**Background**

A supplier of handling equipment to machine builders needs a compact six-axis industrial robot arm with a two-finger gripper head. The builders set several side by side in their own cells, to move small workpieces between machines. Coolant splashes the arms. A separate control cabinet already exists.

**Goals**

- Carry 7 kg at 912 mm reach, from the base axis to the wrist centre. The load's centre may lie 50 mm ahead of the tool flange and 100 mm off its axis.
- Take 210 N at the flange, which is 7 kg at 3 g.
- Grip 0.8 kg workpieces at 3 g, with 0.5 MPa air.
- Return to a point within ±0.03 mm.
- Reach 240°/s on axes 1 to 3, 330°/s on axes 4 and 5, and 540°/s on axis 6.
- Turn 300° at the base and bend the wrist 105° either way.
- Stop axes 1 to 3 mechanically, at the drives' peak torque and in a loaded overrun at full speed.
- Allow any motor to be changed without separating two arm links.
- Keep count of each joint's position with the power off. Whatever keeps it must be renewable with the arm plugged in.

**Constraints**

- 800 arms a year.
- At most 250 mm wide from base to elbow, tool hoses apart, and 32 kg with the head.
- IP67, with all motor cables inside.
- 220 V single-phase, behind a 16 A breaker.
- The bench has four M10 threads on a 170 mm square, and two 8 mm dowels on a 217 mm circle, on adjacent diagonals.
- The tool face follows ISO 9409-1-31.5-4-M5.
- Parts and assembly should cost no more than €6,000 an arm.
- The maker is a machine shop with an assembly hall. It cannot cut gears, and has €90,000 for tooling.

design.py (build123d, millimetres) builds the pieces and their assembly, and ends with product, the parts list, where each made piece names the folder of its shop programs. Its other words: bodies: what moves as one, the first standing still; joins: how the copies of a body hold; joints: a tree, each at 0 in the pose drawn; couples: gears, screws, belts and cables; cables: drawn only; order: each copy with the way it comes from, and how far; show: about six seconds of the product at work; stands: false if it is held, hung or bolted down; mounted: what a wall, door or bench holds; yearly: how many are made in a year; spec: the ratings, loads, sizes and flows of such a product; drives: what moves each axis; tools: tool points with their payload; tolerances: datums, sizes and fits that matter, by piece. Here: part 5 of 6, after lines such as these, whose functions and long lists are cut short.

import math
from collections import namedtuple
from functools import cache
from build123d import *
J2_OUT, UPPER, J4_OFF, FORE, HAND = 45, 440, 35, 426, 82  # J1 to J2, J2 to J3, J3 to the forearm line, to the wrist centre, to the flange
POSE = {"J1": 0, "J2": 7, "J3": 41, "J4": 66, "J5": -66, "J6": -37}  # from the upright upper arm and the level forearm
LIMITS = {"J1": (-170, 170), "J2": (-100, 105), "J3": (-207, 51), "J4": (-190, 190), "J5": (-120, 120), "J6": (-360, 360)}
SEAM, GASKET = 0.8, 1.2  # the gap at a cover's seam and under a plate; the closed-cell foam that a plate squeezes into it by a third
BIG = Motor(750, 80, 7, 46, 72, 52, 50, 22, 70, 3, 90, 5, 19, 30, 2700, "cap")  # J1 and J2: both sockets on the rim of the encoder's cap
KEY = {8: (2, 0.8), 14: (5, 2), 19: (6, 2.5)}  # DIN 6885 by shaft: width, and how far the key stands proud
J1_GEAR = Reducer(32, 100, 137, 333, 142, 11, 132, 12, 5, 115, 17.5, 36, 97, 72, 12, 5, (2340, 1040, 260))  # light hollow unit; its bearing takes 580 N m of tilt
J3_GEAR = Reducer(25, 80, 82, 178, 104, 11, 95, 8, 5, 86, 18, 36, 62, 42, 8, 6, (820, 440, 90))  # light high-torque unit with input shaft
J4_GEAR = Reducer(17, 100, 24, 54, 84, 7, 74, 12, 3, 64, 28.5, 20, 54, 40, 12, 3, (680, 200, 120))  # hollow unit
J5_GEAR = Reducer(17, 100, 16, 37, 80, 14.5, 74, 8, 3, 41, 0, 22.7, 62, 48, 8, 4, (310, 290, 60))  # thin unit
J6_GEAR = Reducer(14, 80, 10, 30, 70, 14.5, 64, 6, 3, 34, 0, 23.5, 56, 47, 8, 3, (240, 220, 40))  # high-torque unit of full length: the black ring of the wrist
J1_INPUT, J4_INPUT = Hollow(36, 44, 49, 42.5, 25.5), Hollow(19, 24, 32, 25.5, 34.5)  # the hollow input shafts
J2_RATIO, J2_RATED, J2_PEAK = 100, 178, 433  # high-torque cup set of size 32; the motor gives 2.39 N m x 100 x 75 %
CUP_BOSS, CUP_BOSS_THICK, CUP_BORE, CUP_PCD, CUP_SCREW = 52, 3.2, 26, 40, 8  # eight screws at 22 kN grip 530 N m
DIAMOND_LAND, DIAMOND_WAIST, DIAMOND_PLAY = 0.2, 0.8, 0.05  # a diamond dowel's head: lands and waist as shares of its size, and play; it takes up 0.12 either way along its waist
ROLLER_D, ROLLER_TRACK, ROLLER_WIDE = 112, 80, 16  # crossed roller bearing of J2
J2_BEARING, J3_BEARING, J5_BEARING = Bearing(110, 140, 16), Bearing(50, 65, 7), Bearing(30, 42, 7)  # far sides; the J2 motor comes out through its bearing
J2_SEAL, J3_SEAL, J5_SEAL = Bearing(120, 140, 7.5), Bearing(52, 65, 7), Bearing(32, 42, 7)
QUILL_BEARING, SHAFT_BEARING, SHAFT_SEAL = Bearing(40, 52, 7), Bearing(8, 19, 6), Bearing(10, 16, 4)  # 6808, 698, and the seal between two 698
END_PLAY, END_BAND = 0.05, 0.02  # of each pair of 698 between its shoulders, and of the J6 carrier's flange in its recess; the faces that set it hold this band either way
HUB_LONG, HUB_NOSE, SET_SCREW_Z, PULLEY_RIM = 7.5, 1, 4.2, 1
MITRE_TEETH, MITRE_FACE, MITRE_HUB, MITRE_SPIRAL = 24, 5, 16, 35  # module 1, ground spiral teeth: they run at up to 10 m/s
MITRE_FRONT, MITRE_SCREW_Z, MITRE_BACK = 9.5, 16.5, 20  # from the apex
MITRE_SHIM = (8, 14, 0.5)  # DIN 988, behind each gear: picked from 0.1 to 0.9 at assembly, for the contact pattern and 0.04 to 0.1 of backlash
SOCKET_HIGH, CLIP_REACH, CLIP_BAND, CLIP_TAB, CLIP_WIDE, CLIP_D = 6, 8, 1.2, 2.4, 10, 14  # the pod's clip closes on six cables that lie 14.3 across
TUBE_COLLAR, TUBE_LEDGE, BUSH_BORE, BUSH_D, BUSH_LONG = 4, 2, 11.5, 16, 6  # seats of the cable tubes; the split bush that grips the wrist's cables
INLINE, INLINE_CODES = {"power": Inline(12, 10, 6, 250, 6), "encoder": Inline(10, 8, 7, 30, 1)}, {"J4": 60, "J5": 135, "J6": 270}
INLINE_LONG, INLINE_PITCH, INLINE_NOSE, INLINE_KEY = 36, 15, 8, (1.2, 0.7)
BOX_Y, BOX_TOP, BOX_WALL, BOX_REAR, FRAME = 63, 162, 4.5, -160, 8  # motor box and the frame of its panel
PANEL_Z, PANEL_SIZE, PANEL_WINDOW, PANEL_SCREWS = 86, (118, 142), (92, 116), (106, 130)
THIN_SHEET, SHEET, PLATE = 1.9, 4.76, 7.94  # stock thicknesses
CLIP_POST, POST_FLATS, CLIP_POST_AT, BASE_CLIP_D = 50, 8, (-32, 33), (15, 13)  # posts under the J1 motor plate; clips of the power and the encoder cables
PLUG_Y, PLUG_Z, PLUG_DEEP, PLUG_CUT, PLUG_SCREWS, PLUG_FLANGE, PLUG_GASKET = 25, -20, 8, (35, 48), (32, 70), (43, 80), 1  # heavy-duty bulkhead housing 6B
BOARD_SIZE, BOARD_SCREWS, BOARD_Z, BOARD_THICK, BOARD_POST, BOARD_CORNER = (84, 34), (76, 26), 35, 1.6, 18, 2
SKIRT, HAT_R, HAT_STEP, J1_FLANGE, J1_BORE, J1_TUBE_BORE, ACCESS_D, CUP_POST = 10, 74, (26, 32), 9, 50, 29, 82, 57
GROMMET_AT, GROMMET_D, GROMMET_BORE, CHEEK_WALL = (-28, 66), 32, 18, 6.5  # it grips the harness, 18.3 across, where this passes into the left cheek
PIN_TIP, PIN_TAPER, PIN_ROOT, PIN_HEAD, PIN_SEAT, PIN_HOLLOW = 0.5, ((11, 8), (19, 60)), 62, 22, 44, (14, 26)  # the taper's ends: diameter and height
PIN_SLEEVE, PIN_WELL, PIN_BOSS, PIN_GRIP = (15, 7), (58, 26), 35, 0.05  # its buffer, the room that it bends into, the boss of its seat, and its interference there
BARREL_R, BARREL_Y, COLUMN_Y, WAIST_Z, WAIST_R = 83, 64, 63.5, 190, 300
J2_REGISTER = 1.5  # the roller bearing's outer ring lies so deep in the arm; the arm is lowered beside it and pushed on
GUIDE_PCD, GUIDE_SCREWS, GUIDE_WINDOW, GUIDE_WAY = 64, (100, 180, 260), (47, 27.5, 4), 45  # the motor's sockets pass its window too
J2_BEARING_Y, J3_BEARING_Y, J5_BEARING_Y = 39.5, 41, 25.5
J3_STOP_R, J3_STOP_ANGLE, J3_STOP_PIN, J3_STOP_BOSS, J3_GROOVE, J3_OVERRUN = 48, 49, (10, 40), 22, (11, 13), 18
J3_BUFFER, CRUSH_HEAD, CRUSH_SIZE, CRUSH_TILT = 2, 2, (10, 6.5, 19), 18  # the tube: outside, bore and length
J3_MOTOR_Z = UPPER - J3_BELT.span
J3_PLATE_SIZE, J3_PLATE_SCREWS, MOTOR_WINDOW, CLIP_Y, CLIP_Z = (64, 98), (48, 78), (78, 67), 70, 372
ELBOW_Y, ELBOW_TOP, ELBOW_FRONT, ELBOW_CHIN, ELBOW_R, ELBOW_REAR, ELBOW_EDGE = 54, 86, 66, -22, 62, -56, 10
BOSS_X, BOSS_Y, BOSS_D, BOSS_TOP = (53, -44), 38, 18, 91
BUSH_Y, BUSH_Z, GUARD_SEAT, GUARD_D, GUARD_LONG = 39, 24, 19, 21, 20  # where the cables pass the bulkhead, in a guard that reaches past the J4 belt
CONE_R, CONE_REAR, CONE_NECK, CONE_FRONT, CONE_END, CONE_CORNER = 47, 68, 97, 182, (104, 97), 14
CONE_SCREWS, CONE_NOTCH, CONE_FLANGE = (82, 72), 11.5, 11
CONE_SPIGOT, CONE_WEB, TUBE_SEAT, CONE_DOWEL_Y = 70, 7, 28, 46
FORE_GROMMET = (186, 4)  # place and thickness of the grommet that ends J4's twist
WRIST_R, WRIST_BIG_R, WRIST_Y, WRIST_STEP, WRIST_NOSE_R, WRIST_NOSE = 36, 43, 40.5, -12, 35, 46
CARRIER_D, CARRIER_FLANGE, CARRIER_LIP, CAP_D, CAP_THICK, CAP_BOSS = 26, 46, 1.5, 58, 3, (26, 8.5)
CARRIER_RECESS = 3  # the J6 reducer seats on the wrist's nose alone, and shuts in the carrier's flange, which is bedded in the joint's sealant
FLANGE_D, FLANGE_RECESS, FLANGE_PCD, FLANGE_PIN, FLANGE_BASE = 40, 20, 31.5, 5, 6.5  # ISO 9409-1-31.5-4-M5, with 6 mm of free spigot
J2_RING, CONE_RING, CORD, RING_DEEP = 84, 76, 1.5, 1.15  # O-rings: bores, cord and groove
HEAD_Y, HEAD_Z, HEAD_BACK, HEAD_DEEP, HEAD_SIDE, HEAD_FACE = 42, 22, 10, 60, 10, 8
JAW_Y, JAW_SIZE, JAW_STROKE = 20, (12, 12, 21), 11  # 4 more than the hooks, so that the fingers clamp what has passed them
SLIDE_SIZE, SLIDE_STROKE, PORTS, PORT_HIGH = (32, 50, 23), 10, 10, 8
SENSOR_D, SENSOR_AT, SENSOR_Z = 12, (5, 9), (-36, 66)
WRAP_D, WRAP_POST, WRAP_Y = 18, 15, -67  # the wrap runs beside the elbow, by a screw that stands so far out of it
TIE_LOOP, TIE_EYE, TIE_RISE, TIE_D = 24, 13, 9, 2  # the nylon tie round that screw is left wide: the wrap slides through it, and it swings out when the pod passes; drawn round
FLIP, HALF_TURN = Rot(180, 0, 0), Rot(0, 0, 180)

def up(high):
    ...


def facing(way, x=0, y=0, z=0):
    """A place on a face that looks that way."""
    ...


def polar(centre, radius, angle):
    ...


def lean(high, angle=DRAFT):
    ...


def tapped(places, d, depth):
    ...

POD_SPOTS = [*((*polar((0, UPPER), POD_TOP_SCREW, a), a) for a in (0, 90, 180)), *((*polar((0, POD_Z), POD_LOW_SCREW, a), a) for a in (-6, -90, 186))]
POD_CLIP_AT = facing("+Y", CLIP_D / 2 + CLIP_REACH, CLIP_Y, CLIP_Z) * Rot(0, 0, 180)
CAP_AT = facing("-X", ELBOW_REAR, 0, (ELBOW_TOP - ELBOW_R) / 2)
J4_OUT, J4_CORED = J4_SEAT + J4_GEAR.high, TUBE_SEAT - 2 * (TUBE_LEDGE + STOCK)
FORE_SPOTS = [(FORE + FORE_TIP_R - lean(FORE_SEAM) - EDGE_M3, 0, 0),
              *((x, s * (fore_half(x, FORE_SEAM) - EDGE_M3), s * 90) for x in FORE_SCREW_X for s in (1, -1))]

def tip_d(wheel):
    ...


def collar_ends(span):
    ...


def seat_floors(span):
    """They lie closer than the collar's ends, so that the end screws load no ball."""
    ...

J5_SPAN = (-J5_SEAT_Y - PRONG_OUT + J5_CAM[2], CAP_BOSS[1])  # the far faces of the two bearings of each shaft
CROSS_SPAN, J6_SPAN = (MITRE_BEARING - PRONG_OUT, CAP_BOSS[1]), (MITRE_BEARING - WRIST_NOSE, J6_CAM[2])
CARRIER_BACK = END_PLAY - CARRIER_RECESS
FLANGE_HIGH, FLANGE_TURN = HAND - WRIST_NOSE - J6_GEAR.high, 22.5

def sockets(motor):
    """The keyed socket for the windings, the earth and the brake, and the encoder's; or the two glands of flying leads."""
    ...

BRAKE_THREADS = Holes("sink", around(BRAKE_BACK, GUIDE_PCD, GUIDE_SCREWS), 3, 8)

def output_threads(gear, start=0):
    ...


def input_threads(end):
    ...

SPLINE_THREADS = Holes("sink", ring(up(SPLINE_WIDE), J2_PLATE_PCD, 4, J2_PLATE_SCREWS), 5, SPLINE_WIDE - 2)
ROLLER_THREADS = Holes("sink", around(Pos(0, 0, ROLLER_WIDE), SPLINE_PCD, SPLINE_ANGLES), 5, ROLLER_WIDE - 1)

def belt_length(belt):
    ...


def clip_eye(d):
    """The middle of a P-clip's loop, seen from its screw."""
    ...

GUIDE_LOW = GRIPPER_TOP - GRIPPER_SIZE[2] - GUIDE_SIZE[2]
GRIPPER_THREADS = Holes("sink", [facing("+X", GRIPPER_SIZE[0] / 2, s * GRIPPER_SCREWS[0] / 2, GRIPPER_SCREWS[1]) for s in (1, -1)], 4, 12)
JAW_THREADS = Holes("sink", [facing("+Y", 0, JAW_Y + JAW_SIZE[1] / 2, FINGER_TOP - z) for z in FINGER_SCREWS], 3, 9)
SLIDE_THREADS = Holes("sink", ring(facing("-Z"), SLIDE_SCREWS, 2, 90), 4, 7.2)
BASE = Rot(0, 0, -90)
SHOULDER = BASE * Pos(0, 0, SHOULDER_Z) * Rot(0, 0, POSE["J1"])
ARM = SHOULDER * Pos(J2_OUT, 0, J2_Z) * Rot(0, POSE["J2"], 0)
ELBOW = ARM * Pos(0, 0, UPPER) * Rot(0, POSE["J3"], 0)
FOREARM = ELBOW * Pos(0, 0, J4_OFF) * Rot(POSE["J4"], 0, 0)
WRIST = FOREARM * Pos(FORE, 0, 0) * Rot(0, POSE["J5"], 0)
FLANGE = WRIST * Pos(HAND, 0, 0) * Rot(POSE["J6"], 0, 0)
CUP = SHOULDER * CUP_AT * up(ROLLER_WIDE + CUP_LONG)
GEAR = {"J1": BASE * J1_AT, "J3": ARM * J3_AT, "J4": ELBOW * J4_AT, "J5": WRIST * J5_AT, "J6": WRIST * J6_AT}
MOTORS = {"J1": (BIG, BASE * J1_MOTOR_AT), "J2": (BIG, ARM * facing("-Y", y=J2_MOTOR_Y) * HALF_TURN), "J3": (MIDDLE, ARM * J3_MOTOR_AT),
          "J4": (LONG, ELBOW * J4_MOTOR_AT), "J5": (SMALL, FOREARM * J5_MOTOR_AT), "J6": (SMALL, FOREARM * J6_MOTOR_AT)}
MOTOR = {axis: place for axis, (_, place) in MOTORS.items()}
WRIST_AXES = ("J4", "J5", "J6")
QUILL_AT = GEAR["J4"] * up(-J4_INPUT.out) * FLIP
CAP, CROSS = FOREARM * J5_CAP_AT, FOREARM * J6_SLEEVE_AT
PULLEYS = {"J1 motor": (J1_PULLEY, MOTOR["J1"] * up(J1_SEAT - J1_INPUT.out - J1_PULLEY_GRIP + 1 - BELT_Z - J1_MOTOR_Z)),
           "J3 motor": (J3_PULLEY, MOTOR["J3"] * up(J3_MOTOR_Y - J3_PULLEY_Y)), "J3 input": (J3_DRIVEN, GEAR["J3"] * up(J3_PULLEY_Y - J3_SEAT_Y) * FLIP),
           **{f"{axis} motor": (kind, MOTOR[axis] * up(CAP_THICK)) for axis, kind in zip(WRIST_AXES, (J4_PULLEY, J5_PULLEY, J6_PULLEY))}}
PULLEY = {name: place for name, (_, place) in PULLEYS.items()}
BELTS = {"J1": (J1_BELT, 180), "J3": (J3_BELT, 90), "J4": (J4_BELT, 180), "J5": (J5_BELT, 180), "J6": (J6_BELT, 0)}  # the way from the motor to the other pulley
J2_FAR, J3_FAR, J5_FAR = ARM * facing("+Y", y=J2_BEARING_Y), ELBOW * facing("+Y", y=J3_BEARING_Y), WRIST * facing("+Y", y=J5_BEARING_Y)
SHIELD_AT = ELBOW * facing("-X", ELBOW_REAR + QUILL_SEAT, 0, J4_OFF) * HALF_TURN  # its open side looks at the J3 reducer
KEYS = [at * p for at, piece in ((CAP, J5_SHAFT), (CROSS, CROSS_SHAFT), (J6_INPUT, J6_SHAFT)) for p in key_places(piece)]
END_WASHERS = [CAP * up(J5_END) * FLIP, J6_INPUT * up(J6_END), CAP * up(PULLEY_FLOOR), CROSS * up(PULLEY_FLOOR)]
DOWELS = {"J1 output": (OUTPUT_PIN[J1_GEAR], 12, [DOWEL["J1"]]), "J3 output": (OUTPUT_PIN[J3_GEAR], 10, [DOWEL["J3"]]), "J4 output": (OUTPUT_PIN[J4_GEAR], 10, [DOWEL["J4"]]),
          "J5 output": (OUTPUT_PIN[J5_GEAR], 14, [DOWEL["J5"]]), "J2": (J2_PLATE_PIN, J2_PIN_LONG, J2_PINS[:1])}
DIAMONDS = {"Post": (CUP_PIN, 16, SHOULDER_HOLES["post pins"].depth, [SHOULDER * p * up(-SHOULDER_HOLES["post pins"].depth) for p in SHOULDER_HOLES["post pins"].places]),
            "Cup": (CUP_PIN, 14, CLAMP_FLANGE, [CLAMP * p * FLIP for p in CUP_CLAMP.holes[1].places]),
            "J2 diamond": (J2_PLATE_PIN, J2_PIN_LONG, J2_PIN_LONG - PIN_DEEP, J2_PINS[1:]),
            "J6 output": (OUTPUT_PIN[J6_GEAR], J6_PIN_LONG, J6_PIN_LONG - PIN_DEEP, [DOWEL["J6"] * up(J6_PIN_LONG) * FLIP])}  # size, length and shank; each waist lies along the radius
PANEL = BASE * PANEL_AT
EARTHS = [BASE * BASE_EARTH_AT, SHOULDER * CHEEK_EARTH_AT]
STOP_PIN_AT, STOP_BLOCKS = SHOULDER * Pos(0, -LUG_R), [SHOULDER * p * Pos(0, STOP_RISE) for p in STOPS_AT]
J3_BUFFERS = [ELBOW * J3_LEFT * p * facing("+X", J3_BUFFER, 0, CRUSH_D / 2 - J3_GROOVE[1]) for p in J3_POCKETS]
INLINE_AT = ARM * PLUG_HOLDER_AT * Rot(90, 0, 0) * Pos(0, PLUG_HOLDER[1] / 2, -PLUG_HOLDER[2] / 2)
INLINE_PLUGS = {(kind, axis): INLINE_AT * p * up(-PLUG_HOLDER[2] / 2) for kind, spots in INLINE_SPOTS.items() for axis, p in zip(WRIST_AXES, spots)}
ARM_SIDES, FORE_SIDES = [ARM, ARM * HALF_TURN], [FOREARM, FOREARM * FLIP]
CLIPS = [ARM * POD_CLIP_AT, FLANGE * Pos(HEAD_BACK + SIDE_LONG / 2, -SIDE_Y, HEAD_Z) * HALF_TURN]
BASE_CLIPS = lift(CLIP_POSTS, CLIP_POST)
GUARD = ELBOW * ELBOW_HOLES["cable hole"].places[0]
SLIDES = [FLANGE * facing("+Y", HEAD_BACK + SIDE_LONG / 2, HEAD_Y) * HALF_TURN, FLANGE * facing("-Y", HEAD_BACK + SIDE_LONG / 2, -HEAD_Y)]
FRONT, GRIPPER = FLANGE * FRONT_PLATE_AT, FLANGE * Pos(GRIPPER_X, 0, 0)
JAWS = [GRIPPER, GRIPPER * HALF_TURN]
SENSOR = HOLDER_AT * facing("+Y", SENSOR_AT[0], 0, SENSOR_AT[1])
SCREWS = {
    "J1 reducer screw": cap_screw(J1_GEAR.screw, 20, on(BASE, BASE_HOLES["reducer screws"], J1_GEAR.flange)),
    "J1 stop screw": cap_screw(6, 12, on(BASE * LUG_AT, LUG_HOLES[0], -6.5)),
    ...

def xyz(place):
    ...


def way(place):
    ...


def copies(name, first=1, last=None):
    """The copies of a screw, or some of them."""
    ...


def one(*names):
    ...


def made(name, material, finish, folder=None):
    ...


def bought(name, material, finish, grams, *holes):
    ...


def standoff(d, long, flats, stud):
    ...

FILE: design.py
def motor_pieces(axis):
    motor = MOTORS[axis][0]
    name = f"AC servo motor {motor.watts} W 220 V, {motor.side} mm flange, with shaft seal, 24 V spring brake and multi-turn encoder"
    end, back = ([tapped([up(motor.reach)], 6, 16)], [BRAKE_THREADS]) if motor is BIG else ([], [])
    return {f"{axis} stator": bought(name, "steel", "black paint", round(0.53 * motor.grams)), f"{axis} rotor": bought(name, "steel", "bright steel", round(0.22 * motor.grams), *end),
            f"{axis} brake": bought(name, "steel", "blackened steel", round(0.21 * motor.grams), *back), f"{axis} encoder": bought(name, "plastic", "dark grey plastic", round(0.04 * motor.grams))}


def reducer_pieces(axis, gear, kind, third, finish="grey steel", start=0, *ends):
    name = f"strain wave reducer size {gear.size}, {gear.ratio} to 1, {gear.rated} N m, {kind}, with crossed roller output bearing and seals"
    housing, output, cam = gear.grams
    return {f"{axis} reducer housing": bought(name, "alloy steel", finish, housing), f"{axis} reducer output": bought(name, "bearing steel", "bright steel", output, output_threads(gear, start)),
            f"{axis} {third}": bought(name, "alloy steel", "bright steel", cam, *ends)}


def bearing_pieces(name, bearing, number, grams):
    title = f"deep groove ball bearing {number}-2RS, {bearing.bore} x {bearing.od} x {bearing.wide}"
    return {f"{name} bearing {side} ring": bought(title, "bearing steel", "ground steel", round(share * grams)) for side, share in (("outer", 0.58), ("inner", 0.42))}


def seal_piece(seal, grams):
    return bought(f"rotary lip seal {seal.bore} x {seal.od} x {seal.wide}, NBR", "rubber NBR", "black rubber", grams)


def pulley_piece(kind):
    tooth, d = kind.tooth, kind.screw[0]
    grams = round(0.0021 * (tip_d(kind) ** 2 - kind.bore ** 2) * (tooth.wide + 6))
    return bought(f"timing pulley HTD {tooth.pitch}M, {kind.teeth} teeth, {tooth.wide} mm belt, {('one rim', 'two rims')[kind.rims - 1]}, bore {kind.bore}, keyway", "aluminium 6061", "aluminium", grams,
                  tapped([facing("+X", kind.hub / 2, 0, SET_SCREW_Z)], d, (kind.hub - kind.bore) / 2 - KEY[kind.bore][1]))


def inline_pieces(kind, axis):
    size = INLINE[kind]
    name = f"round push-pull in-line connector {size.coupler} mm, latching plug and coupler, {size.poles} poles, {size.volts} V {size.amps} A, keyed at {INLINE_CODES[axis]} degrees"
    return {f"{axis} {kind} coupler": bought(name, "PA6", "black plastic", round(0.4 * size.coupler)), f"{axis} {kind} plug": bought(name, "PA6", "black plastic", round(0.3 * size.plug))}


def belt_piece(belt):
    tooth, long = belt.tooth, belt_length(belt)
    return {**bought(f"timing belt HTD {long}-{tooth.pitch}M-{tooth.wide}, endless, {long // tooth.pitch} teeth", "rubber", "black rubber", round(0.0007 * long * tooth.pitch * tooth.wide)), "flexible": True}


# The castings are heat-treated to T6 before they are machined; the gaskets are closed-cell EPDM; the buffers polyurethane of 90 Shore A; the covers flame-retardant ABS
CAST, ALLOY, WHITE, BLACK, AMBER = "aluminium A356", "aluminium 6061-T6", "#efeee8 paint", "black anodised", "#c98a2b rubber"
CUP_SET = f"strain wave reducer component set size 32, high-torque series, {J2_RATIO} to 1, {J2_RATED} N m, bore {BIG.shaft}"
ROLLERS = f"crossed roller bearing {CUP_BORE} x {ROLLER_D} x {ROLLER_WIDE}, sealed, with bolt holes"
GRIPPER_UNIT, SLIDE_UNIT = f"parallel gripper, double-acting air cylinder, bore 32, stroke {2 * JAW_STROKE}", "air cylinder slide table, bore 10, stroke 10"
PIECES = {
    **{name: entry for piece in ("Base", "Shoulder", "Upper arm", "Elbow", "Forearm cone", "Forearm", "Wrist") for name, entry in made(piece, CAST, WHITE).items()},
    **{name: entry for piece in ("Shoulder cover", "Arm cover", "Elbow cap", "Forearm cover") for name, entry in made(piece, "ABS", "#efeee8 plastic").items()},
    **{name: entry for piece in ("Bottom", "Panel", "Lid", "Shoulder", "Arm", "Elbow", "Forearm") for name, entry in made(f"{piece} gasket", "foam", "black foam").items()},
    **{name: entry for piece in ("Bottom plate", "Connector panel", "Wrist motor plate", "J1 motor plate", "J3 motor plate", "J1 input pulley", "J2 motor plate", "J4 quill",
                                 "J4 cable tube", "J5 input cap", "J6 carrier", "Battery lid") for name, entry in made(piece, ALLOY, "aluminium").items()},
    **made("J5 input pulley", ALLOY, "aluminium", "wrist_pulley"), **made("J6 cross pulley", ALLOY, "aluminium", "wrist_pulley"),
    **made("J2 pivot", ALLOY, BLACK), **made("J3 pivot", ALLOY, BLACK), **made("J5 sleeve", ALLOY, BLACK),  # hard anodised: lip seals run on them
    **{name: entry for piece in ("J2 cup clamp", "J5 input shaft", "J6 cross shaft", "J6 input shaft", "Tool flange", "J1 stop lug")
       for name, entry in made(piece, "steel C45", "blackened steel").items()},
    **{name: entry for piece in ("Head plate", "Head side plate", "Head front plate", "Sensor holder", "Finger") for name, entry in made(piece, ALLOY, BLACK).items()},
    **{name: entry for piece in ("J1 cable tube", "J2 cable guide", "J4 cable guard", "Plug holder") for name, entry in made(piece, "acetal (POM)", "white plastic").items()},
    **made("Stop pad", "rubber", AMBER), **made("Sill pad", "rubber", AMBER), **made("J3 crush tube", "aluminium 6063-T6", "aluminium"),
    **made("J1 stop pin", "structural steel S355", "blackened steel"), **made("Stop block", "steel C45", "brass"), **made("Battery board", "FR4", "green plastic"),
    **made("J4 quill shield", ALLOY, "aluminium"),
    **{name: entry for axis in MOTORS for name, entry in motor_pieces(axis).items()},
    **reducer_pieces("J1", J1_GEAR, "light, hollow shaft", "reducer input", "grey steel", 0, input_threads(J1_INPUT)),
    **reducer_pieces("J3", J3_GEAR, "light, high-torque, keyed input shaft", "reducer input"),
    **reducer_pieces("J4", J4_GEAR, "hollow shaft", "reducer input", "grey steel", 0, input_threads(J4_INPUT)),
    **reducer_pieces("J5", J5_GEAR, "thin", "wave generator"), **reducer_pieces("J6", J6_GEAR, "high-torque", "wave generator", "blackened steel", FLANGE_TURN),
    "J2 circular spline": bought(CUP_SET, "cast iron", "grey steel", 445, SPLINE_THREADS), "J2 flexspline": bought(CUP_SET, "alloy steel", "bright steel", 178),
    "J2 wave generator": bought(CUP_SET, "bearing steel", "bright steel", 267),
    "J2 roller inner ring": bought(ROLLERS, "bearing steel", "ground steel", 530), "J2 roller outer ring": bought(ROLLERS, "bearing steel", "ground steel", 520, ROLLER_THREADS),
    **bearing_pieces("J2", J2_BEARING, 6822, 490), **bearing_pieces("J3", J3_BEARING, 6810, 51), **bearing_pieces("J5", J5_BEARING, 6806, 25), **bearing_pieces("Quill", QUILL_BEARING, 6808, 33),
    **bearing_pieces("Shaft", SHAFT_BEARING, 698, 7),
    "J2 seal": seal_piece(J2_SEAL, 40), "J3 seal": seal_piece(J3_SEAL, 12), "J5 seal": seal_piece(J5_SEAL, 6), "Shaft seal": seal_piece(SHAFT_SEAL, 1),
    "J2 O-ring": {"bought": f"ORING {J2_RING}x{CORD}"}, "Cone O-ring": {"bought": f"ORING {CONE_RING}x{CORD}"},
    **{f"{name} pulley": pulley_piece(kind) for name, (kind, _) in PULLEYS.items()}, **{f"{axis} belt": belt_piece(belt) for axis, (belt, _) in BELTS.items()},
    **{f"{hand} mitre gear": bought(f"spiral mitre gear module 1, {MITRE_TEETH} teeth, {MITRE_SPIRAL} degrees, {hand.lower()}, bore 8, keyway, hardened and ground", "hardened steel", "blackened steel", 18,
                                    tapped([facing("+X", MITRE_HUB / 2, 0, MITRE_SCREW_Z)], 3, 3.2)) for hand in ("Left-hand", "Right-hand")},
    "Mitre shim": bought("shim washer DIN988 {} x {} x {}, from a set in steps of 0.05".format(*MITRE_SHIM), "steel", "bright steel", 0.4),
    "Key": bought("parallel key DIN6885 A 2 x 2 x 8, steel C45", "steel C45", "bright steel", 0.24),
    **{f"{name} dowel": {"bought": f"ISO2338 {d}x{long}"} for name, (d, long, _) in DOWELS.items()},
    **{f"{name} dowel": bought(f"diamond dowel pin {d} x {long}, hardened and ground, shank m6 and {shank} long, head {d - DIAMOND_PLAY:g}", "hardened steel", "ground steel", grams)
       for (name, (d, long, shank, _)), grams in zip(DIAMONDS.items(), (2.1, 1.6, 1, 0.5))},
    "J1 buffer": bought(f"polyurethane spring sleeve {PIN_SLEEVE[0]} x {PIN_TAPER[0][0]} x {PIN_SLEEVE[1]}, 90 Shore A", "rubber", AMBER, 1),
    "J3 buffer": bought(f"polyurethane buffer, round, {J3_GROOVE[1]} x {J3_BUFFER}, 90 Shore A", "rubber", AMBER, 0.3),
    "J3 stop pin": bought("hardened dowel pin ISO8734 {} x {}, m6, 60 HRC".format(*J3_STOP_PIN), "hardened steel", "ground steel", 24),
    "Cone dowel": {"bought": "ISO2338 4x8"}, "Flange pin": {"bought": f"ISO2338 {FLANGE_PIN}x12"},
    "Wrap nut": {"bought": "ISO4032 M8"}, "Plate washer": {"bought": "ISO7089 M5"}, "Wrist plate washer": {"bought": "ISO7089 M4"},
    "End washer": bought("shaft end washer 3.2 x 12 x 1.2", "steel", "zinc steel", 1), "J2 end washer": bought("shaft end washer 6.4 x 24 x 2", "steel", "zinc steel", 7),
    "Clip post": standoff(5, CLIP_POST, POST_FLATS, 7), "Board post": standoff(3, BOARD_POST, 5.5, 4),
    "Power socket": bought("power inlet: heavy-duty connector 6B, bulkhead housing with modular insert, 8 pins of 16 A, 12 of 10 A and earth, 250 V", "aluminium", "grey paint", 130),
    "Signal socket": bought("heavy-duty connector 6B, bulkhead housing with 24-pin insert, 10 A", "aluminium", "grey paint", 130),
    "Socket gasket": bought("flange gasket for a bulkhead housing 6B, NBR", "rubber NBR", "black rubber", 2),
    "Earth terminal": bought("crimp ring terminal M4, bare, 2.5 mm2", "copper", "tin", 1), "Earth washer": bought("serrated lock washer DIN6798 A 4.3", "spring steel", "zinc steel", 0.15),
    "Access plug": bought(f"blanking grommet for a {ACCESS_D} mm hole", "rubber NBR", "black rubber", 14),
    **{f"{name} clip": bought(f"nylon cable clip {d} mm, ribbed inside, M{screw}", "PA6", "black plastic", 2)
       for name, d, screw in (("Harness", CLIP_D, 4), ("Wrap", WRAP_D, 4), ("Power", BASE_CLIP_D[0], 5), ("Encoder", BASE_CLIP_D[1], 5))},
    "Cable bush": bought(f"split cable bush, strain relief, bore {BUSH_BORE}, for a {BUSH_D} mm hole", "rubber NBR", "black rubber", 1),
    "Cheek grommet": bought(f"split cable grommet, strain relief, bore {GROMMET_BORE}, for a {GROMMET_D} mm hole", "rubber NBR", "black rubber", 4),
    "Forearm grommet": bought(f"split cable grommet, strain relief, bore {BUSH_BORE}, for a {CONE_SPIGOT} mm hole", "rubber NBR", "black rubber", 18),
    **{name: entry for pair in INLINE_PLUGS for name, entry in inline_pieces(*pair).items()},
    "Gripper body": bought(GRIPPER_UNIT, "aluminium", "#6f7478 paint", 660, GRIPPER_THREADS), "Gripper jaw": bought(GRIPPER_UNIT, "steel", "blackened steel", 28, JAW_THREADS),
    "Slide body": bought(SLIDE_UNIT, "aluminium", BLACK, 70, SLIDE_THREADS), "Slide table": bought(SLIDE_UNIT, "aluminium", "#3a3a3c paint", 45),
    "Sensor": bought(f"photoelectric sensor 24 V, smooth barrel {SENSOR_D} mm", "plastic", "black plastic", 20),
    **{name: {"bought": f"{standard} M{d}x{long}"} for name, (standard, d, long, _) in SCREWS.items()},
}


def motor_case(axis):
    return one(f"{axis} stator", f"{axis} brake", f"{axis} encoder")


def wheel(name):
    return one(f"{name} pulley", f"{name} set screw")


def all_of(*names):
    return [copy for name in names for copy in copies(name)]


def pairs(*names):
    return [copy for name in names for copy in copies(name, 1, 2)]


def wrist_motor_fixings(k):
    return [f"Wrist motor plate-{k}", *(copy for name in ("Wrist motor screw", "Wrist plate screw", "Wrist plate washer") for copy in copies(name, 4 * k - 3, 4 * k))]


def on_shaft(k):
    """The inner rings and the keys of the first, second or third shaft of the wrist."""
    return copies("Shaft bearing inner ring", 2 * k - 1, 2 * k) + copies("Key", 2 * k - 1, 2 * k)


BODIES = {
    "base": one("Base"),
    "J1 input": one("J1 reducer input", "J1 input pulley") + copies("J1 pulley screw"),
    "shoulder": one("Shoulder", "J1 reducer output", "J1 output dowel", "J1 cable tube", "Access plug", "J1 stop pin", "J1 buffer", "Sill pad", "Shoulder cover", "Shoulder gasket",
                    "J2 roller inner ring", "J2 flexspline", "J2 cup clamp", "J2 bearing inner ring", "J2 pivot", "Cheek grommet", "J2 grease plug", "Earth terminal-2", "Earth washer-2", "Earth screw-2")
    + pairs("Stop block", "Stop pad", "Post dowel", "Cup dowel") + all_of("J1 output screw", "Cup screw", "J2 pivot screw", "Stop block screw", "Shoulder cover screw"),
    "upper arm": one("Upper arm", "J2 roller outer ring", "J2 circular spline", "J2 motor plate", "J2 O-ring", "J2 bearing outer ring", "J2 seal", "J2 cable guide", "Barrel plug",
                     "J3 reducer housing", "J3 motor plate", "J3 belt", "J3 bearing inner ring", "J3 pivot", "J3 stop pin", "Plug holder", "Harness clip", "Clip screw-1")
    + one("J2 dowel", "J2 diamond dowel") + pairs("Arm cover", "Arm gasket") + motor_case("J2") + motor_case("J3") + copies("Plate washer", 5, 8)
    + [copy for pair in INLINE_PLUGS for copy in one(*inline_pieces(*pair))]
    + all_of("Spline screw", "Short spline screw", "J2 plate screw", "J2 motor screw", "Guide screw", "J3 reducer screw", "J3 motor screw", "J3 plate screw", "J3 pivot screw",
             "Plug holder screw", "Arm cover screw"),
    "J3 input": one("J3 reducer input") + wheel("J3 input"),
    "elbow": one("Elbow", "J3 reducer output", "J3 bearing outer ring", "J3 seal", "J3 output dowel", "Elbow cap", "Elbow gasket", "Elbow plug", "Wrap nut", "J4 cable guard", "Cable bush",
                 "J4 reducer housing", "J4 quill shield", "Quill bearing outer ring", "J4 belt")
    + pairs("J3 buffer", "J3 crush tube") + motor_case("J4") + wrist_motor_fixings(1) + all_of("J3 output screw", "J4 reducer screw", "Elbow cap screw", "Wrap screw"),
    "J4 input": one("J4 reducer input", "J4 quill", "Quill bearing inner ring") + copies("Quill screw"),
    "forearm": one("Forearm", "Forearm cone", "J4 reducer output", "J4 output dowel", "J4 cable tube", "Forearm grommet", "Cone O-ring", "Cone dowel", "Cone plug",
                   "J5 belt", "J6 belt", "J5 input cap", "J5 reducer output", "J5 output dowel", "J5 sleeve", "J5 bearing inner ring") + pairs("Forearm cover", "Forearm gasket", "Shaft seal")
    + motor_case("J5") + motor_case("J6") + wrist_motor_fixings(2) + wrist_motor_fixings(3) + copies("Shaft bearing outer ring", 1, 4)
    + all_of("J4 output screw", "Cone screw", "J5 output screw", "Sleeve screw", "Forearm cover screw"),
    "J5 input": one("J5 input shaft", "J5 wave generator", "J5 input pulley", "End washer-1", "End screw-1", "End washer-3", "End screw-3") + on_shaft(1),
    "J6 cross": one("J6 cross shaft", "Left-hand mitre gear", "Mitre shim-1", "Mitre set screw-1", "J6 cross pulley", "End washer-4", "End screw-4") + on_shaft(2),
    "wrist": one("Wrist", "J5 reducer housing", "J5 bearing outer ring", "J5 seal", "J6 carrier", "J6 reducer housing")
    + copies("Shaft bearing outer ring", 5, 6) + all_of("J5 reducer screw", "J6 reducer screw", "Wrist grease plug"),
    "J6 input": one("J6 input shaft", "J6 wave generator", "Right-hand mitre gear", "Mitre shim-2", "Mitre set screw-2", "End washer-2", "End screw-2") + on_shaft(3),
    "flange": one("Tool flange", "J6 reducer output", "J6 output dowel", "Flange pin", "Head plate", "Head side plate-1", "Head side plate-2", "Head front plate", "Slide body-1", "Slide body-2",
                  "Gripper body", "Sensor holder", "Sensor", "Wrap clip", "Clip screw-2")
    + all_of("Flange screw", "Head screw", "Side plate screw", "Front plate screw", "Gripper screw", "Slide screw", "Holder screw", "Sensor set screw"),
    **{f"{axis} rotor": one(f"{axis} rotor") + wheel(f"{axis} motor") for axis in BELTS},
    "J2 rotor": one("J2 rotor", "J2 wave generator", "J2 end washer", "J2 end screw"),
    **{f"jaw {k}": [f"Gripper jaw-{k}", f"Finger-{k}", *copies("Finger screw", 2 * k - 1, 2 * k)] for k in (1, 2)},
    **{f"slide {k}": [f"Slide table-{k}"] for k in (1, 2)},
}


def hinge(name, parent, child, place):
    joint = {"name": name, "type": "hinge", "on": parent, "moves": child, "at": xyz(place), "axis": way(place)}
    if name in LIMITS:
        joint["range"] = [end - POSE[name] for end in LIMITS[name]]
    return joint


def slide(name, place, stroke):
    return {"name": name, "type": "slide", "on": "flange", "moves": name, "at": xyz(place), "axis": way(place), "range": [0, stroke]}


CARRIES = {"J1": "base", "J2": "upper arm", "J3": "upper arm", "J4": "elbow", "J5": "forearm", "J6": "forearm"}  # the link that holds each motor
JOINTS = [
    hinge("J1", "base", "shoulder", GEAR["J1"]), hinge("J2", "shoulder", "upper arm", ARM * facing("+Y")), hinge("J3", "upper arm", "elbow", ELBOW * facing("+Y")),
    hinge("J4", "elbow", "forearm", GEAR["J4"]), hinge("J5", "forearm", "wrist", WRIST * facing("+Y")), hinge("J6", "wrist", "flange", FLANGE * facing("+X")),
    *(hinge(f"{axis} rotor", link, f"{axis} rotor", MOTOR[axis]) for axis, link in CARRIES.items()),
    *(hinge(f"{axis} input", CARRIES[axis], f"{axis} input", GEAR[axis]) for axis in ("J1", "J3", "J4", "J5")),
    hinge("J6 input", "wrist", "J6 input", GEAR["J6"]),
    # The cross shaft lies on the J5 axis and runs in the forearm's sleeve. Counted from the wrist, it leaves out the 1/81 of a J5 move that the controller adds to J6
    hinge("J6 cross", "wrist", "J6 cross", CROSS),
    *(slide(f"jaw {k}", jaw * facing("-Y", 0, JAW_Y, GUIDE_LOW + 6), JAW_STROKE) for k, jaw in enumerate(JAWS, 1)),
    *(slide(f"slide {k}", at * facing("-Y", z=SLIDE_SIZE[2] - 13), SLIDE_STROKE) for k, at in enumerate(SLIDES, 1)),
]


def reduction(follower, axis, ratio, *pair):
    return {"follows": follower, "drive": axis, "ratio": ratio, "between": one(*pair), "unit": True}


def belt_stage(axis, driven, wheel_name):
    return {"follows": f"{axis} rotor", "drive": driven, "between": one(f"{axis} motor pulley", wheel_name), "belt": f"{axis} belt-1"}


COUPLES = [
    reduction("J1 input", "J1", -J1_GEAR.ratio, "J1 reducer input", "J1 reducer output"), belt_stage("J1", "J1 input", "J1 input pulley"),
    reduction("J2 rotor", "J2", -J2_RATIO, "J2 wave generator", "J2 circular spline"),
    reduction("J3 input", "J3", -J3_GEAR.ratio, "J3 reducer input", "J3 reducer output"), belt_stage("J3", "J3 input", "J3 input pulley"),
    reduction("J4 input", "J4", -J4_GEAR.ratio, "J4 reducer input", "J4 reducer output"), belt_stage("J4", "J4 input", "J4 quill"),
    reduction("J5 input", "J5", J5_GEAR.ratio, "J5 wave generator", "J5 reducer housing"), belt_stage("J5", "J5 input", "J5 input pulley"),
    reduction("J6 input", "J6", J6_GEAR.ratio + 1, "J6 wave generator", "J6 reducer output"),  # its flexspline is held and its circular spline turns
    {"follows": "J6 cross", "drive": "J6 input", "ratio": -1, "between": one("Left-hand mitre gear", "Right-hand mitre gear")}, belt_stage("J6", "J6 cross", "J6 cross pulley"),
]

# N m, N m, degrees a second: the lesser of what the reducer bears and the motor gives
RATINGS = {"J1": (J1_GEAR.rated, J1_GEAR.peak, 300),  # 2.39 N m x 100 x the 65 % of a sealed hollow unit of this size would give 155
           "J2": (J2_RATED, J2_PEAK, 270),
           "J3": (76, J3_GEAR.peak, 330),  # 1.27 N m x 80 x 75 %
           "J4": (22, J4_GEAR.peak, 375),  # 0.48 N m, less 0.03 for belt and quill, x 100 x the 50 % of a small sealed hollow unit
           "J5": (J5_GEAR.rated, J5_GEAR.peak, 375), "J6": (J6_GEAR.rated, J6_GEAR.peak, 600)}  # their motors would give 24 and 16
DRIVES = [
    *({"joint": axis, "by": one(f"{axis} stator", f"{axis} rotor"), "rated": rated, "peak": peak, "speed": speed, "brake": True, **({"with": "J5"} if axis == "J6" else {})}
      for axis, (rated, peak, speed) in RATINGS.items()),
    *({"joint": f"jaw {k}", "by": ["Gripper body-1", f"Gripper jaw-{k}"], "rated": 158, "peak": 221, "speed": 100} for k in (1, 2)),
    *({"joint": f"slide {k}", "by": [f"Slide body-{k}", f"Slide table-{k}"], "rated": 39, "peak": 47, "speed": 200} for k in (1, 2)),
]

GLUED = [("Sill pad", "Shoulder"), *((f"Stop pad-{k}", f"Stop block-{k}") for k in (1, 2)),
         *(pair for k in (1, 2) for pair in ((f"J3 buffer-{k}", f"J3 crush tube-{k}"), (f"J3 crush tube-{k}", "Elbow"))),
         ("Shoulder gasket", "Shoulder cover"), ("Elbow gasket", "Elbow cap"), *((f"{name} gasket-{k}", f"{name} cover-{k}") for name in ("Arm", "Forearm") for k in (1, 2))]
PRESSED = [
    *((piece, "Shoulder") for piece in ("J1 cable tube", "Access plug", "Cheek grommet", "J1 stop pin", "J1 output dowel", *pairs("Post dowel"))), ("J1 buffer", "J1 stop pin"),
    *((dowel, "J2 cup clamp") for dowel in pairs("Cup dowel")), *((dowel, "J2 motor plate") for dowel in ("J2 dowel", "J2 diamond dowel")),
    ("J3 stop pin", "Upper arm"), *((f"{axis} {kind} coupler", "Plug holder") for kind, axis in INLINE_PLUGS), ("J3 output dowel", "Elbow"), ("J4 cable guard", "Elbow"), ("Cable bush", "J4 cable guard"),
    *((piece, "Forearm cone") for piece in ("J4 cable tube", "J4 output dowel", "Cone dowel")), ("Forearm grommet", "Forearm"),
    ("J5 output dowel", "J5 input cap"), ("Shaft seal-1", "J5 input cap"), ("Shaft seal-2", "J5 sleeve"), ("J6 output dowel", "Tool flange"), ("Flange pin", "Head plate"),
    *((f"{axis} {part}", link) for axis, link in (("J2", "Upper arm"), ("J3", "Elbow"), ("J5", "Wrist")) for part in ("bearing outer ring", "seal")),
    ("Quill bearing inner ring", "J4 quill"), ("J4 quill shield", "Elbow"),
    *((f"Shaft bearing outer ring-{k}", ("J5 input cap", "J5 sleeve", "J6 carrier")[(k - 1) // 2]) for k in range(1, 7)),
    *((f"{part}-{k}", ("J5 input shaft", "J6 cross shaft", "J6 input shaft")[(k - 1) // 2]) for k in range(1, 7) for part in ("Shaft bearing inner ring", "Key")),
]


def close_faces(datum, *faces):
    """Ring faces of a turned piece, as (diameter, z), that are held to a first one."""
    datum, *faces = ([d / 2, 0, round(z, 3)] for d, z in (datum, *faces))
    return {"datums": [datum], "features": [{"at": at, "place": END_BAND} for at in faces]}


def floor_faces(span):
    return [(SHAFT_SEAL.od + 1, z) for z in seat_floors(span)]


TOLERANCES = {
    "J5 input cap": close_faces((CAP_D - 1, 0), *floor_faces(J5_SPAN)), "J5 sleeve": close_faces((CAP_D - 1, 0), *floor_faces(CROSS_SPAN)),
    "J6 carrier": close_faces((CARRIER_FLANGE - 2, 0), (CARRIER_FLANGE - 2, CARRIER_BACK), *floor_faces(J6_SPAN)),
    **{f"{name} shaft": close_faces(*((SHAFT_SEAL.bore - 1, z) for z in collar_ends(span))) for name, span in (("J5 input", J5_SPAN), ("J6 cross", CROSS_SPAN), ("J6 input", J6_SPAN))},
    "Wrist": {"features": [{"at": [x, 0, d / 2], "place": END_BAND} for x, d in ((WRIST_NOSE, CARRIER_FLANGE + 4), (WRIST_NOSE - CARRIER_RECESS, CARRIER_FLANGE - 2))]},
}


# order of assembly
def put(place, travel, *names):
    """These come from the side that the place's z points to."""
    return {"put": one(*names), "from": way(place), "travel": travel}


def start(*names):
    return {"put": one(*names)}


def drive_in(name, first=1, last=None, travel=None):
    *_, long, places = SCREWS[name]
    return {"put": copies(name, first, last), "from": way(places[first - 1]), "travel": travel or long + 5}


def unit(name, steps, place, travel, **turning):
    """Built on the bench, and fitted as one."""
    return [{"group": name, "steps": steps}, {"put": [f"@{name}"], "from": way(place), "travel": travel, **turning}]


def motor_whole(axis):
    return [*motor_case(axis), f"{axis} rotor-1"]


def fit_pulley(name):
    return [put(PULLEY[name], 40, f"{name} pulley"), drive_in(f"{name} set screw", travel=20)]


def end_screw(k, travel=20):
    return [put(END_WASHERS[k - 1], travel, f"End washer-{k}"), drive_in("End screw", k, k)]


def belted_motor(axis, plate, screw, washer, k, fixing):
    """Motor, plate and pulley go in as one; the belt is laid on before the plate's screws are tight."""
    first, last = (4 * k - 3, 4 * k) if k else (1, 4)
    from_below = axis == "J1"
    bench = [start(*motor_whole(axis)), put(MOTOR[axis], 40, plate), drive_in(screw, first, last), *fit_pulley(f"{axis} motor")]
    side = MOTOR[axis] * FLIP if from_below else MOTOR[axis]
    belt = {"put": [f"{axis} belt-1"], "in_place": "wound"}  # an endless belt: hung on the motor's pulley and slid onto the driven one, which has no outer rim
    return [*unit(f"{axis} motor", bench, side, 170), belt, put(side, 20, *washer), drive_in(fixing, first, last)]


def wrist_motor(axis):
    k = WRIST_AXES.index(axis) + 1
    return belted_motor(axis, f"Wrist motor plate-{k}", "Wrist motor screw", copies("Wrist plate washer", 4 * k - 3, 4 * k), k, "Wrist plate screw")


def rings(name, k=1):
    return [f"{name} bearing outer ring-{k}", f"{name} bearing inner ring-{k}"]


def cartridge(k, housing, shaft_name, place):
    """A shaft on its two bearings, with its keys; the first two have a seal, the last two a shim for their mitre gear."""
    return [start(housing), *[put(place * FLIP, 20, f"Shaft seal-{k}")] * (k < 3), put(place * FLIP, 20, *rings("Shaft", 2 * k - 1)), put(place, 70, shaft_name), put(place, 30, *rings("Shaft", 2 * k)),
            *[put(place * FLIP, 20, f"Mitre shim-{k - 1}")] * (k > 1), put(KEYS[2 * k - 1], 25, f"Key-{2 * k - 1}", f"Key-{2 * k}")]


def earth(k):
    return [put(EARTHS[k - 1], 10, f"Earth terminal-{k}"), put(EARTHS[k - 1], 10, f"Earth washer-{k}"), drive_in("Earth screw", k, k)]


def reducer_whole(axis, third):
    return one(f"{axis} reducer housing", f"{axis} reducer output", f"{axis} {third}")


def close(side, gasket_name, cover_name, screw, first=1, last=None):
    return [put(side, 60, gasket_name), put(side, 60, cover_name), drive_in(screw, first, last, 45)]


def fit_cover(side, name, screw, k=1, count=None, kind="cover"):
    """Its self-adhesive gasket is stuck in behind the skirt on the bench."""
    count = count or len(SCREWS[screw][3])
    bench = [start(f"{name} {kind}-{k}"), put(side * FLIP, 10, f"{name} gasket-{k}")]
    return [*unit(f"{name.lower()} {kind} {k}", bench, side, 60), drive_in(screw, count * (k - 1) + 1, count * k, 45)]

# The harness goes in as two looms, which are made up on the bench and meet at the in-line connectors of the left pod; no motor's plug and no coupler passes a tube.
# The wrist's loom is drawn from the forearm back through the J4 tube and the guard, both of bore 16, power plugs first: a plug and the cables before it need 15 at most.
# The base's loom is fed from the pod down through J2 and J1 with its crimped pins loose, which then snap into the inserts of the base's sockets.
# Grommets, guide and clips then close on it, before the panel, the bottom plate and the covers go on; until then the arm stands on an open stand
LEFT, RIGHT, BELOW = facing("+Y"), facing("-Y"), BASE * FLIP
ARM_ORDER = [
    start("Base"), put(BASE, 20, "J1 stop lug"), drive_in("J1 stop screw"), put(GEAR["J1"], 60, *reducer_whole("J1", "reducer input")), drive_in("J1 reducer screw"),
    put(BELOW, 170, "J1 input pulley"), drive_in("J1 pulley screw"), *earth(1),
    *belted_motor("J1", "J1 motor plate", "J1 motor screw", copies("Plate washer", 1, 4), 0, "J1 plate screw"), put(BELOW, 130, *pairs("Clip post")),
    *unit("shoulder", [start("Shoulder"), put(STOP_BLOCKS[0], 20, *pairs("Stop block")), drive_in("Stop block screw"), put(SHOULDER, 10, "Sill pad", *pairs("Stop pad")),
                       put(BELOW, 110, "J1 cable tube"), put(BELOW, 60, "J1 output dowel"), put(CUP, 170, *pairs("Post dowel")),
                       *unit("stop pin", [start("J1 stop pin"), put(BELOW, 15, "J1 buffer")], BELOW, 115)], SHOULDER, 110),
    drive_in("J1 output screw"), put(SHOULDER, 20, "Access plug"),
    {"put": one("J2 roller inner ring", "J2 roller outer ring"), "path": [[30 * v for v in way(CUP)], [0, 0, 170]]},
    {"group": "upper arm", "steps": [start("Upper arm"), put(CUP, 130, "J2 circular spline"), drive_in("Short spline screw"), put(CUP, 50, *rings("J2")), put(CUP, 30, "J2 seal"),
                                     drive_in("Barrel plug")]},
    {"put": ["@upper arm"], "path": [[(J2_REGISTER + 0.2) * v for v in way(CUP)], [200 * v for v in way(ARM)]]}, drive_in("Spline screw", travel=130), put(CUP, 160, "J2 flexspline"),
    *unit("cup clamp", [start("J2 cup clamp"), put(CUP, 20, *pairs("Cup dowel"))], CUP, 180), drive_in("Cup screw"),
    *unit("J2 motor", [start(*motor_whole("J2")), put(MOTOR["J2"], 40, "J2 motor plate"), drive_in("J2 motor screw"), put(MOTOR["J2"], 40, "J2 O-ring", "J2 dowel", "J2 diamond dowel"),
                       put(MOTOR["J2"], 40, "J2 wave generator"), put(MOTOR["J2"], 10, "J2 end washer"), drive_in("J2 end screw")], CUP, 160),
    drive_in("J2 plate screw"), put(CUP, 70, "J2 pivot"), drive_in("J2 pivot screw"), drive_in("J2 grease plug"),
    *unit("elbow", [start("Elbow"), put(ELBOW * RIGHT, 40, "J3 output dowel"), put(GUARD, 15, "J4 cable guard"), drive_in("Elbow plug"),
                    *(step for k, at in enumerate(J3_BUFFERS, 1) for step in unit(f"J3 stop {k}", [start(f"J3 crush tube-{k}"), put(at * FLIP, 10, f"J3 buffer-{k}")], J3_FAR, 20))], ARM, 160),
    put(ARM * RIGHT, 70, *reducer_whole("J3", "reducer input")), drive_in("J3 reducer screw"), drive_in("J3 output screw"),
    put(J3_FAR, 60, *rings("J3")), put(J3_FAR, 50, "J3 seal"), put(J3_FAR, 60, "J3 pivot"), drive_in("J3 pivot screw"), put(J3_FAR, 50, "J3 stop pin"), *fit_pulley("J3 input"),
    *belted_motor("J3", "J3 motor plate", "J3 motor screw", copies("Plate washer", 5, 8), 0, "J3 plate screw"),
    put(GEAR["J4"], 60, *reducer_whole("J4", "reducer input")), drive_in("J4 reducer screw"), put(SHIELD_AT, 90, "J4 quill shield"),
    *unit("quill", [start("J4 quill"), put(GEAR["J4"], 110, *rings("Quill"))], QUILL_AT, 120), drive_in("Quill screw"), *wrist_motor("J4"),
    *unit("cone", [start("Forearm cone"), put(QUILL_AT, 50, "J4 cable tube"), put(QUILL_AT, 40, "J4 output dowel"), drive_in("Cone plug")], GEAR["J4"], 190), drive_in("J4 output screw"),
    put(GEAR["J4"], 15, "Cone O-ring", "Cone dowel"),
    {"group": "wrist", "steps": [
        start("Wrist"), put(J5_FAR, 30, *rings("J5")), put(J5_FAR, 20, "J5 seal"), put(GEAR["J5"], 40, *reducer_whole("J5", "wave generator")), drive_in("J5 reducer screw"),
        *unit("J6 input", [*cartridge(3, "J6 carrier", "J6 input shaft", GEAR["J6"]), put(GEAR["J6"] * FLIP, 20, "Right-hand mitre gear"), drive_in("Mitre set screw", 2, 2)], GEAR["J6"], 50),
        put(GEAR["J6"], 30, *reducer_whole("J6", "wave generator")), drive_in("J6 reducer screw"), *end_screw(2),
        *unit("tool flange", [start("Tool flange"), put(GEAR["J6"] * FLIP, 15, "J6 output dowel")], GEAR["J6"], 20), drive_in("Flange screw"),
        drive_in("Wrist grease plug", 1, 1), drive_in("Wrist grease plug", 2, 2)]},
    *unit("forearm", [
        start("Forearm"), put(QUILL_AT, 20, "Forearm grommet"), {"put": ["@wrist"], "from": way(GEAR["J4"]), "travel": 130},
        *unit("J5 input", [*cartridge(1, "J5 input cap", "J5 input shaft", CAP), put(CAP, 20, "J5 output dowel")], CAP, 50), drive_in("J5 output screw"), *end_screw(1, 100),
        *unit("J6 cross", [*cartridge(2, "J5 sleeve", "J6 cross shaft", CROSS), put(CROSS * FLIP, 20, "Left-hand mitre gear"), drive_in("Mitre set screw", 1, 1)],
              CROSS, 60, lead=-180, at=xyz(CROSS)), drive_in("Sleeve screw"),  # it is turned as the spiral teeth enter
        put(CAP, 20, "J5 input pulley"), *end_screw(3), put(CROSS, 20, "J6 cross pulley"), *end_screw(4), *wrist_motor("J5"), *wrist_motor("J6")], GEAR["J4"], 30),
    *({"put": [copy], "path": [[40 * v for v in way(at)], [0.56 * v for v in (at.position - (FOREARM * Pos(CONE_FRONT - CONE_FLANGE, 0, 0)).position)], [250 * v for v in way(GEAR["J4"])]]}
      for copy, at in zip(copies("Cone screw"), SCREWS["Cone screw"][3])),
    put(GUARD, 15, "Cable bush"), put(CUP, 70, "J2 cable guide"), drive_in("Guide screw"), put(CUP, 20, "Cheek grommet"), *earth(2),
    *unit("plug holder", [start("Plug holder"), *(put(INLINE_AT, 30, *inline_pieces(*pair)) for pair in INLINE_PLUGS)], CUP, 50), drive_in("Plug holder screw"),
    put(CUP, 40, "Harness clip"), drive_in("Clip screw", 1, 1), put(BELOW, 90, "Power clip", "Encoder clip"), drive_in("Base clip screw"),
    put(PANEL, 30, "Panel gasket"),
    *unit("panel", [start("Connector panel"), put(PANEL, 10, *pairs("Socket gasket")), put(PANEL, 20, "Power socket", "Signal socket"), drive_in("Socket screw"),
                    put(PANEL * FLIP, 10, *copies("Board post", 1, 4)), put(PANEL * FLIP, 10, "Battery board"), drive_in("Board screw")], PANEL, 40), drive_in("Panel screw"),
    *close(PANEL, "Lid gasket", "Battery lid", "Lid screw"), *close(BELOW, "Bottom gasket", "Bottom plate", "Bottom plate screw"),
    *fit_cover(CUP, "Shoulder", "Shoulder cover screw"), *fit_cover(ELBOW * CAP_AT, "Elbow", "Elbow cap screw", kind="cap"),
    *(step for k, side in enumerate(ARM_SIDES, 1) for step in fit_cover(side * RIGHT, "Arm", "Arm cover screw", k, len(POD_SPOTS))),
    *(step for k, side in enumerate(FORE_SIDES, 1) for step in fit_cover(side * RIGHT, "Forearm", "Forearm cover screw", k, len(FORE_SPOTS))),
    *unit("wrap post", [start("Wrap screw"), put(ELBOW * FLIP, 25, "Wrap nut")], ELBOW, 20),
    *unit("head frame", [start("Head plate"), put(FRONT * FLIP, 15, "Flange pin"), put(FRONT, 20, "Head side plate-1", "Head side plate-2"), drive_in("Side plate screw"),
                         *(step for k, at in enumerate(SLIDES, 1) for step in (put(at, 20, f"Slide body-{k}", f"Slide table-{k}"), drive_in("Slide screw", 2 * k - 1, 2 * k)))], FRONT, 20),
    drive_in("Head screw"),
    *unit("gripper", [start("Gripper body", "Gripper jaw-1", "Gripper jaw-2"), put(FRONT, 20, "Head front plate"), drive_in("Gripper screw"),
                      *(step for k, at in enumerate(JAWS, 1) for step in (put(at * LEFT, 20, f"Finger-{k}"), drive_in("Finger screw", 2 * k - 1, 2 * k))),
                      put(FRONT, 20, "Sensor holder"), drive_in("Holder screw"), put(SENSOR, 70, "Sensor"), drive_in("Sensor set screw")], FRONT, 70),
    drive_in("Front plate screw"), put(CLIPS[1], 20, "Wrap clip"), drive_in("Clip screw", 2, 2),
]
ORDER = [{"group": "arm", "steps": ARM_ORDER}, {"put": ["@arm"]}]


# Electrics. The controller stands in a cabinet of its own and reaches the arm through the two sockets of the base.
#   Rails: 220 V single-phase, behind the cabinet's 16 A breaker, to its six servo amplifiers; 24 V, 3 A, fused in the cabinet, for the brakes, the valves and the sensor;
#     5 V, 1 A, from the amplifiers for the encoders; 3.6 V, 0.2 mA, from the cell on the battery board, behind its 100 mA fuse, which keeps their turn counts.
#   J1 and J2 (750 W, 4.2 A rated, 12.6 A peak; six 16 A pins), J3 (400 W, 2.6 A, 7.8 A), J4 (150 W, 1.5 A, 4.5 A), J5 and J6 (100 W, 1.1 A, 3.3 A; twelve 10 A pins): amplifier 1 to 6,
#     which trips on overload and at the reducer's peak torque, power socket, and one orange cable each, with U, V, W and earth. The cores have thin ETFE walls:
#     up to J3 0.75 mm2, 1.5 across, in a cable of 6; beyond 0.3 mm2, 1.1 across, in a cable of 5.
#   Brakes 1 to 6 (24 V, 0.3 to 0.45 A, closed by springs): the brake output of each amplifier, seven pins of the signal socket, and two more cores of 0.2 mm2 in the orange cables.
#   Encoders 1 to 6: the amplifier's serial input, sixteen pins of the signal socket, and one green cable each, 4.5 across, with a braided screen round three pairs of 0.1 mm2:
#     5 V, data and battery.
#   Stop buttons, gate switch and enabling switch: on the cabinet and its pendant, in two channels that stop the drives, then open their contactor and drop the brakes.
#   Earth: from the power socket to a terminal on the base's casting and to one in the shoulder; the panel lies on bare metal of the base; upper arm, elbow and forearm are earthed
#     through their motors. The motors' heat leaves through their plates and the castings; the arm has no fan. J1's plate lies on 22 cm2 of the base, and passes its 70 W with some 15 K.
#   The cell is changed under its own lid, with the cabinet on; the panel and the earth stay as they are.
#   Gripper head: six air hoses from the cell's valves (0.5 MPa) and the sensor's 24 V lead run outside, in the grey wrap.
# Slack: J1 twists the harness over 0.3 m, from the base's clips to the cheek's grommet. In the cheek it lies in a bow, at least 20 mm longer than J2 needs at its limits, and is tied in the guide's window.
# J3 twists it from the pod's clip to the bush in the elbow, and J4 over 0.32 m from there to the forearm's grommet. Clips, bush and grommets grip the jackets; between them these are off, and the cores lie loose and greased in a sleeve.
# With J4 and J6 at their limits the wrap needs 175 more than its loop holds. It draws this through its tie, from a bight of 230 that lies behind the foot
LINKS = {"base": BASE, "shoulder": SHOULDER, "upper arm": ARM, "elbow": ELBOW, "forearm": FOREARM, "flange": FLANGE}
HEAVY_D, POWER_D, SIGNAL_D, HOSE_D, BEND = 6, 5, 4.5, 4, 3.1  # a bend's radius in diameters


def via(link, *points):
    return [(link, (LINKS[link] * Pos(*point)).position) for point in points]


def cable(d, finish, corners):
    """Straight runs from corner to corner, and a bend at each."""
    (first, a), (_, b) = corners[:2]
    through = [(first, a, b - a)]
    for (_, a), (link, b), (_, c) in zip(corners, corners[1:], corners[2:]):
        back = lean(BEND * d, (b - a).get_angle(c - b) / 2)
        through += [(link, b - (b - a).normalized() * back, b - a)] * (back > 0.5) + [(link, b + (c - b).normalized() * back, c - b)]
    (_, a), (last, b) = corners[-2:]
    through.append((last, b, b - a))
    return {"d": d, "finish": finish, "through": [[link, [round(v, 2) for v in at], [round(v, 4) for v in run.normalized()]] for link, at, run in through]}


POD_EYE = (POD_CLIP_AT * clip_eye(CLIP_D)).position
BASE_EYES = [(BASE.inverse() * at * clip_eye(d)).position for at, d in zip(BASE_CLIPS, BASE_CLIP_D)]
# The harness's way: link, corner, and the two ways in which its cables lie side by side there
RISER = [
    ("shoulder", (0, 0, 76), (0, -1, 0.2), (-1, 0, 0)),
    ("shoulder", (GROMMET_AT[0], 46, GROMMET_AT[1]), (0, 0, 1), (-1, -0.3, 0)),
    ("shoulder", (GROMMET_AT[0], 95.5, GROMMET_AT[1]), (0, 0, 1), (-1, 0.45, 0)),
    ("shoulder", (58, 93, GROMMET_AT[1]), (-1, 0, 1), (0, 0.7, 0)),
    ("shoulder", (64, 95, 120), (-1, 0, -0.5), (0, 0.7, 0)),
]
COLUMN = [
    ("upper arm", (-62, 16, -22), (-1, 0, -0.3), (0, 1, 0)),
    ("upper arm", (-60, 20, 24), (-0.8, 0, 0.6), (0, 1, 0)),
    ("upper arm", (-30, 24, 80), (-1, 0, 0.3), (0, 1, 0)),
    ("upper arm", (0, 32, J3_MOTOR_Z - 59), (-1, 0, 0), (0, 1, -0.3)),
]
POD_CLIP = [("upper arm", (POD_EYE.X, POD_EYE.Y, CLIP_Z + s * CLIP_WIDE), (1, 0, 0), (0, 1, 0)) for s in (-1, 1)]
ELBOW_WAY = [
    ("upper arm", (POD_EYE.X, POD_EYE.Y, UPPER + 3), (1, 0, 0), (0, 1, 1)),
    ("elbow", (4, 28, 11), (0, 0, 1), (1, -1, 0)),
    ("elbow", (ELBOW_REAR + 23, BUSH_Y - 7, BUSH_Z), (0, 0, 1), (0, -1, 0)),
    ("elbow", (ELBOW_REAR + 11, BUSH_Y, BUSH_Z), (0, 0, 1), (0, -1, 0)),
    ("elbow", (ELBOW_REAR - 37, BUSH_Y, BUSH_Z), (0, 0, 1), (1, -1, 0)),
    ("elbow", (ELBOW_REAR - 37, 0, J4_OFF), (0, 0, 1), (1, 1, 0)),
    ("elbow", (ELBOW_REAR + 20, 0, J4_OFF), (0, 0, 1), (0, 1, 0)),
    ("forearm", (J4_OUT - 10, 0, 0), (0, 0, 1), (0, -1, 0)),
    ("forearm", (FORE_GROMMET[0] + 10, 0, 0), (0, 0, 1), (0, -1, 0)),
]
LANES = {"J2": ((2.1, -5.6), (-3.1, -6)), "J3": ((-5.5, 2.4), (-6.2, -2.7)), "J4": ((-1.8, 6.2), (0.2, 2.1)),  # power and encoder, as the cheek's grommet packs them
         "J5": ((3.1, 5.7), (-2, -1.8)), "J6": ((6.2, 2), (6.2, -2.7))}
EARTH_LANE, CLIP_LANES = (1.9, -1.3), {"J4": (155, 214), "J5": (90, 270), "J6": (25, 326)}  # in the pod's clip they lie in a ring
WRIST_LANES = {"J4": ((-7, 2.5), (-7, -2.5)), "J5": ((-2.5, 2.1), (-2.3, -2.6)), "J6": ((2.5, 2.1), (2.3, -2.6))}
TAILS = {  # from the harness to the motor's two sockets
    "J2": (via("upper arm", (-22, 96, -52), (-50, 95, -22)), via("upper arm", (3, 94, -44))),
    "J3": (via("upper arm", (14, 66, 240)), via("upper arm", (-2, 62, 232))),
    "J4": (via("elbow", (6, 33, -6), (24, 33, -12)), via("elbow", (8, 32, -1), (39, 34.5, -4))),
    "J5": (via("forearm", (226, -14, 0)), via("forearm", (222, 37, 0))),
    "J6": (via("forearm", (235, 14, 31), (344, 14, 31)), via("forearm", (235, -20, 31), (342, -37, 31))),
}
PINS_X, PINS_Z = BOX_REAR - SEAM - SHEET + PLUG_DEEP, PANEL_Z + PLUG_Z


def along(stations, lane):
    u, v = lane
    return [corner for link, at, across, over in stations for corner in via(link, [a + u * b + v * c for a, b, c in zip(at, across, over)])]


def riser(y, z, lane, count=None):
    """Through a clip of the base at y and z, up through J1 and into the cheek."""
    u, v = lane
    return via("base", (-116, y, z), (-v, y, z), (-v, -u, z)) + along(RISER[:count], lane)


def through_guide(n, k):
    """The eight cables of J3 to J6 lie in one row in the guide's window; behind the guide they spread round the stator."""
    angle = 180 + GUIDE_WAY + 7.5 * (3.5 - 2 * n - k)
    (x, z), (out_x, out_z) = (polar((0, 0), radius, angle) for radius in (GUIDE_WINDOW[0] - HEAVY_D / 2, BARREL_R - 20))
    return via("upper arm", (x, 102 - 2 * k, z), (x, J2_BEARING_Y + 1, z), (out_x, 12, out_z))


def harness(axis, k):
    """The power cable (k = 0) or the encoder cable (k = 1) of a motor, from its socket in the base; beyond J3 it has two lengths."""
    motor, place = MOTORS[axis]
    side, d, finish = (1, POWER_D if axis in WRIST_AXES else HEAVY_D, "orange rubber") if k == 0 else (-1, SIGNAL_D, "green rubber")
    end = [(CARRIES[axis], (place * sockets(motor)[k] * up(-SOCKET_HIGH / 2)).position)]
    if axis == "J1":
        z = PINS_Z - 18
        return [cable(d, finish, via("base", (PINS_X, side * PLUG_Y, z), (-132, side * PLUG_Y, z), *(((-132, 0, 18),), ((-112, -48, 24), (-92, -46, 19)))[k]) + end)]
    n = list(LANES).index(axis)
    z, lane = PINS_Z - 10 + 6 * n, LANES[axis][k]
    in_clip = polar((BASE_EYES[k].Y, BASE_EYES[k].Z), (BASE_CLIP_D[k] - d) / 2, (270, 342, 198, 126, 54)[n])
    corners = via("base", (PINS_X, side * PLUG_Y, z), (-143, side * PLUG_Y, z)) + riser(*in_clip, lane)
    if axis != "J2":
        corners += through_guide(n - 1, k) + along(COLUMN[0 if n < 3 else 1:], (lane[0], lane[1] - 2.75))
    if axis not in WRIST_AXES:
        return [cable(d, finish, corners + TAILS[axis][k] + end)]
    plug = ARM.inverse() * INLINE_PLUGS[list(INLINE)[k], axis]
    (x, y, low), high = (plug * up(-INLINE_LONG / 2)).position, (plug * up(INLINE_LONG / 2)).position.Z
    onward = via("upper arm", (x, y, high), (x, y, high + 7)) + along(POD_CLIP, polar((0, 0), (CLIP_D - d) / 2, CLIP_LANES[axis][k]))
    onward += along(ELBOW_WAY[:1 if axis == "J4" else None], WRIST_LANES[axis][k])
    return [cable(d, finish, corners + via("upper arm", (x, y, y + J3_MOTOR_Z - 75), (x, y, low))), cable(d, finish, onward + TAILS[axis][k] + end)]


def wrap_tie():
    """From its lock round the screw, round the wrap, and back into the lock."""
    x, half, neck = BOSS_X[1], TIE_LOOP / 2, BOSS_TOP + TIE_RISE
    lock = (x, WRAP_Y + half, BOSS_TOP)
    screw = [(x + u * TIE_EYE / 2, -BOSS_Y + v * TIE_EYE / 2, neck) for u, v in ((1, -1), (1, 1), (-1, 1), (-1, -1))]
    wrap = [(x, WRAP_Y + u * half, BOSS_TOP - v * TIE_LOOP) for u, v in ((1, 0), (-1, 0), (-1, 1), (1, 1))]
    return cable(TIE_D, "black plastic", via("elbow", lock, *screw, *wrap, lock))


WRAP_X, WRAP_Z = (FLANGE.inverse() * CLIPS[1] * clip_eye(WRAP_D)).position.X, HEAD_Z + WRAP_D / 2 + CLIP_BAND
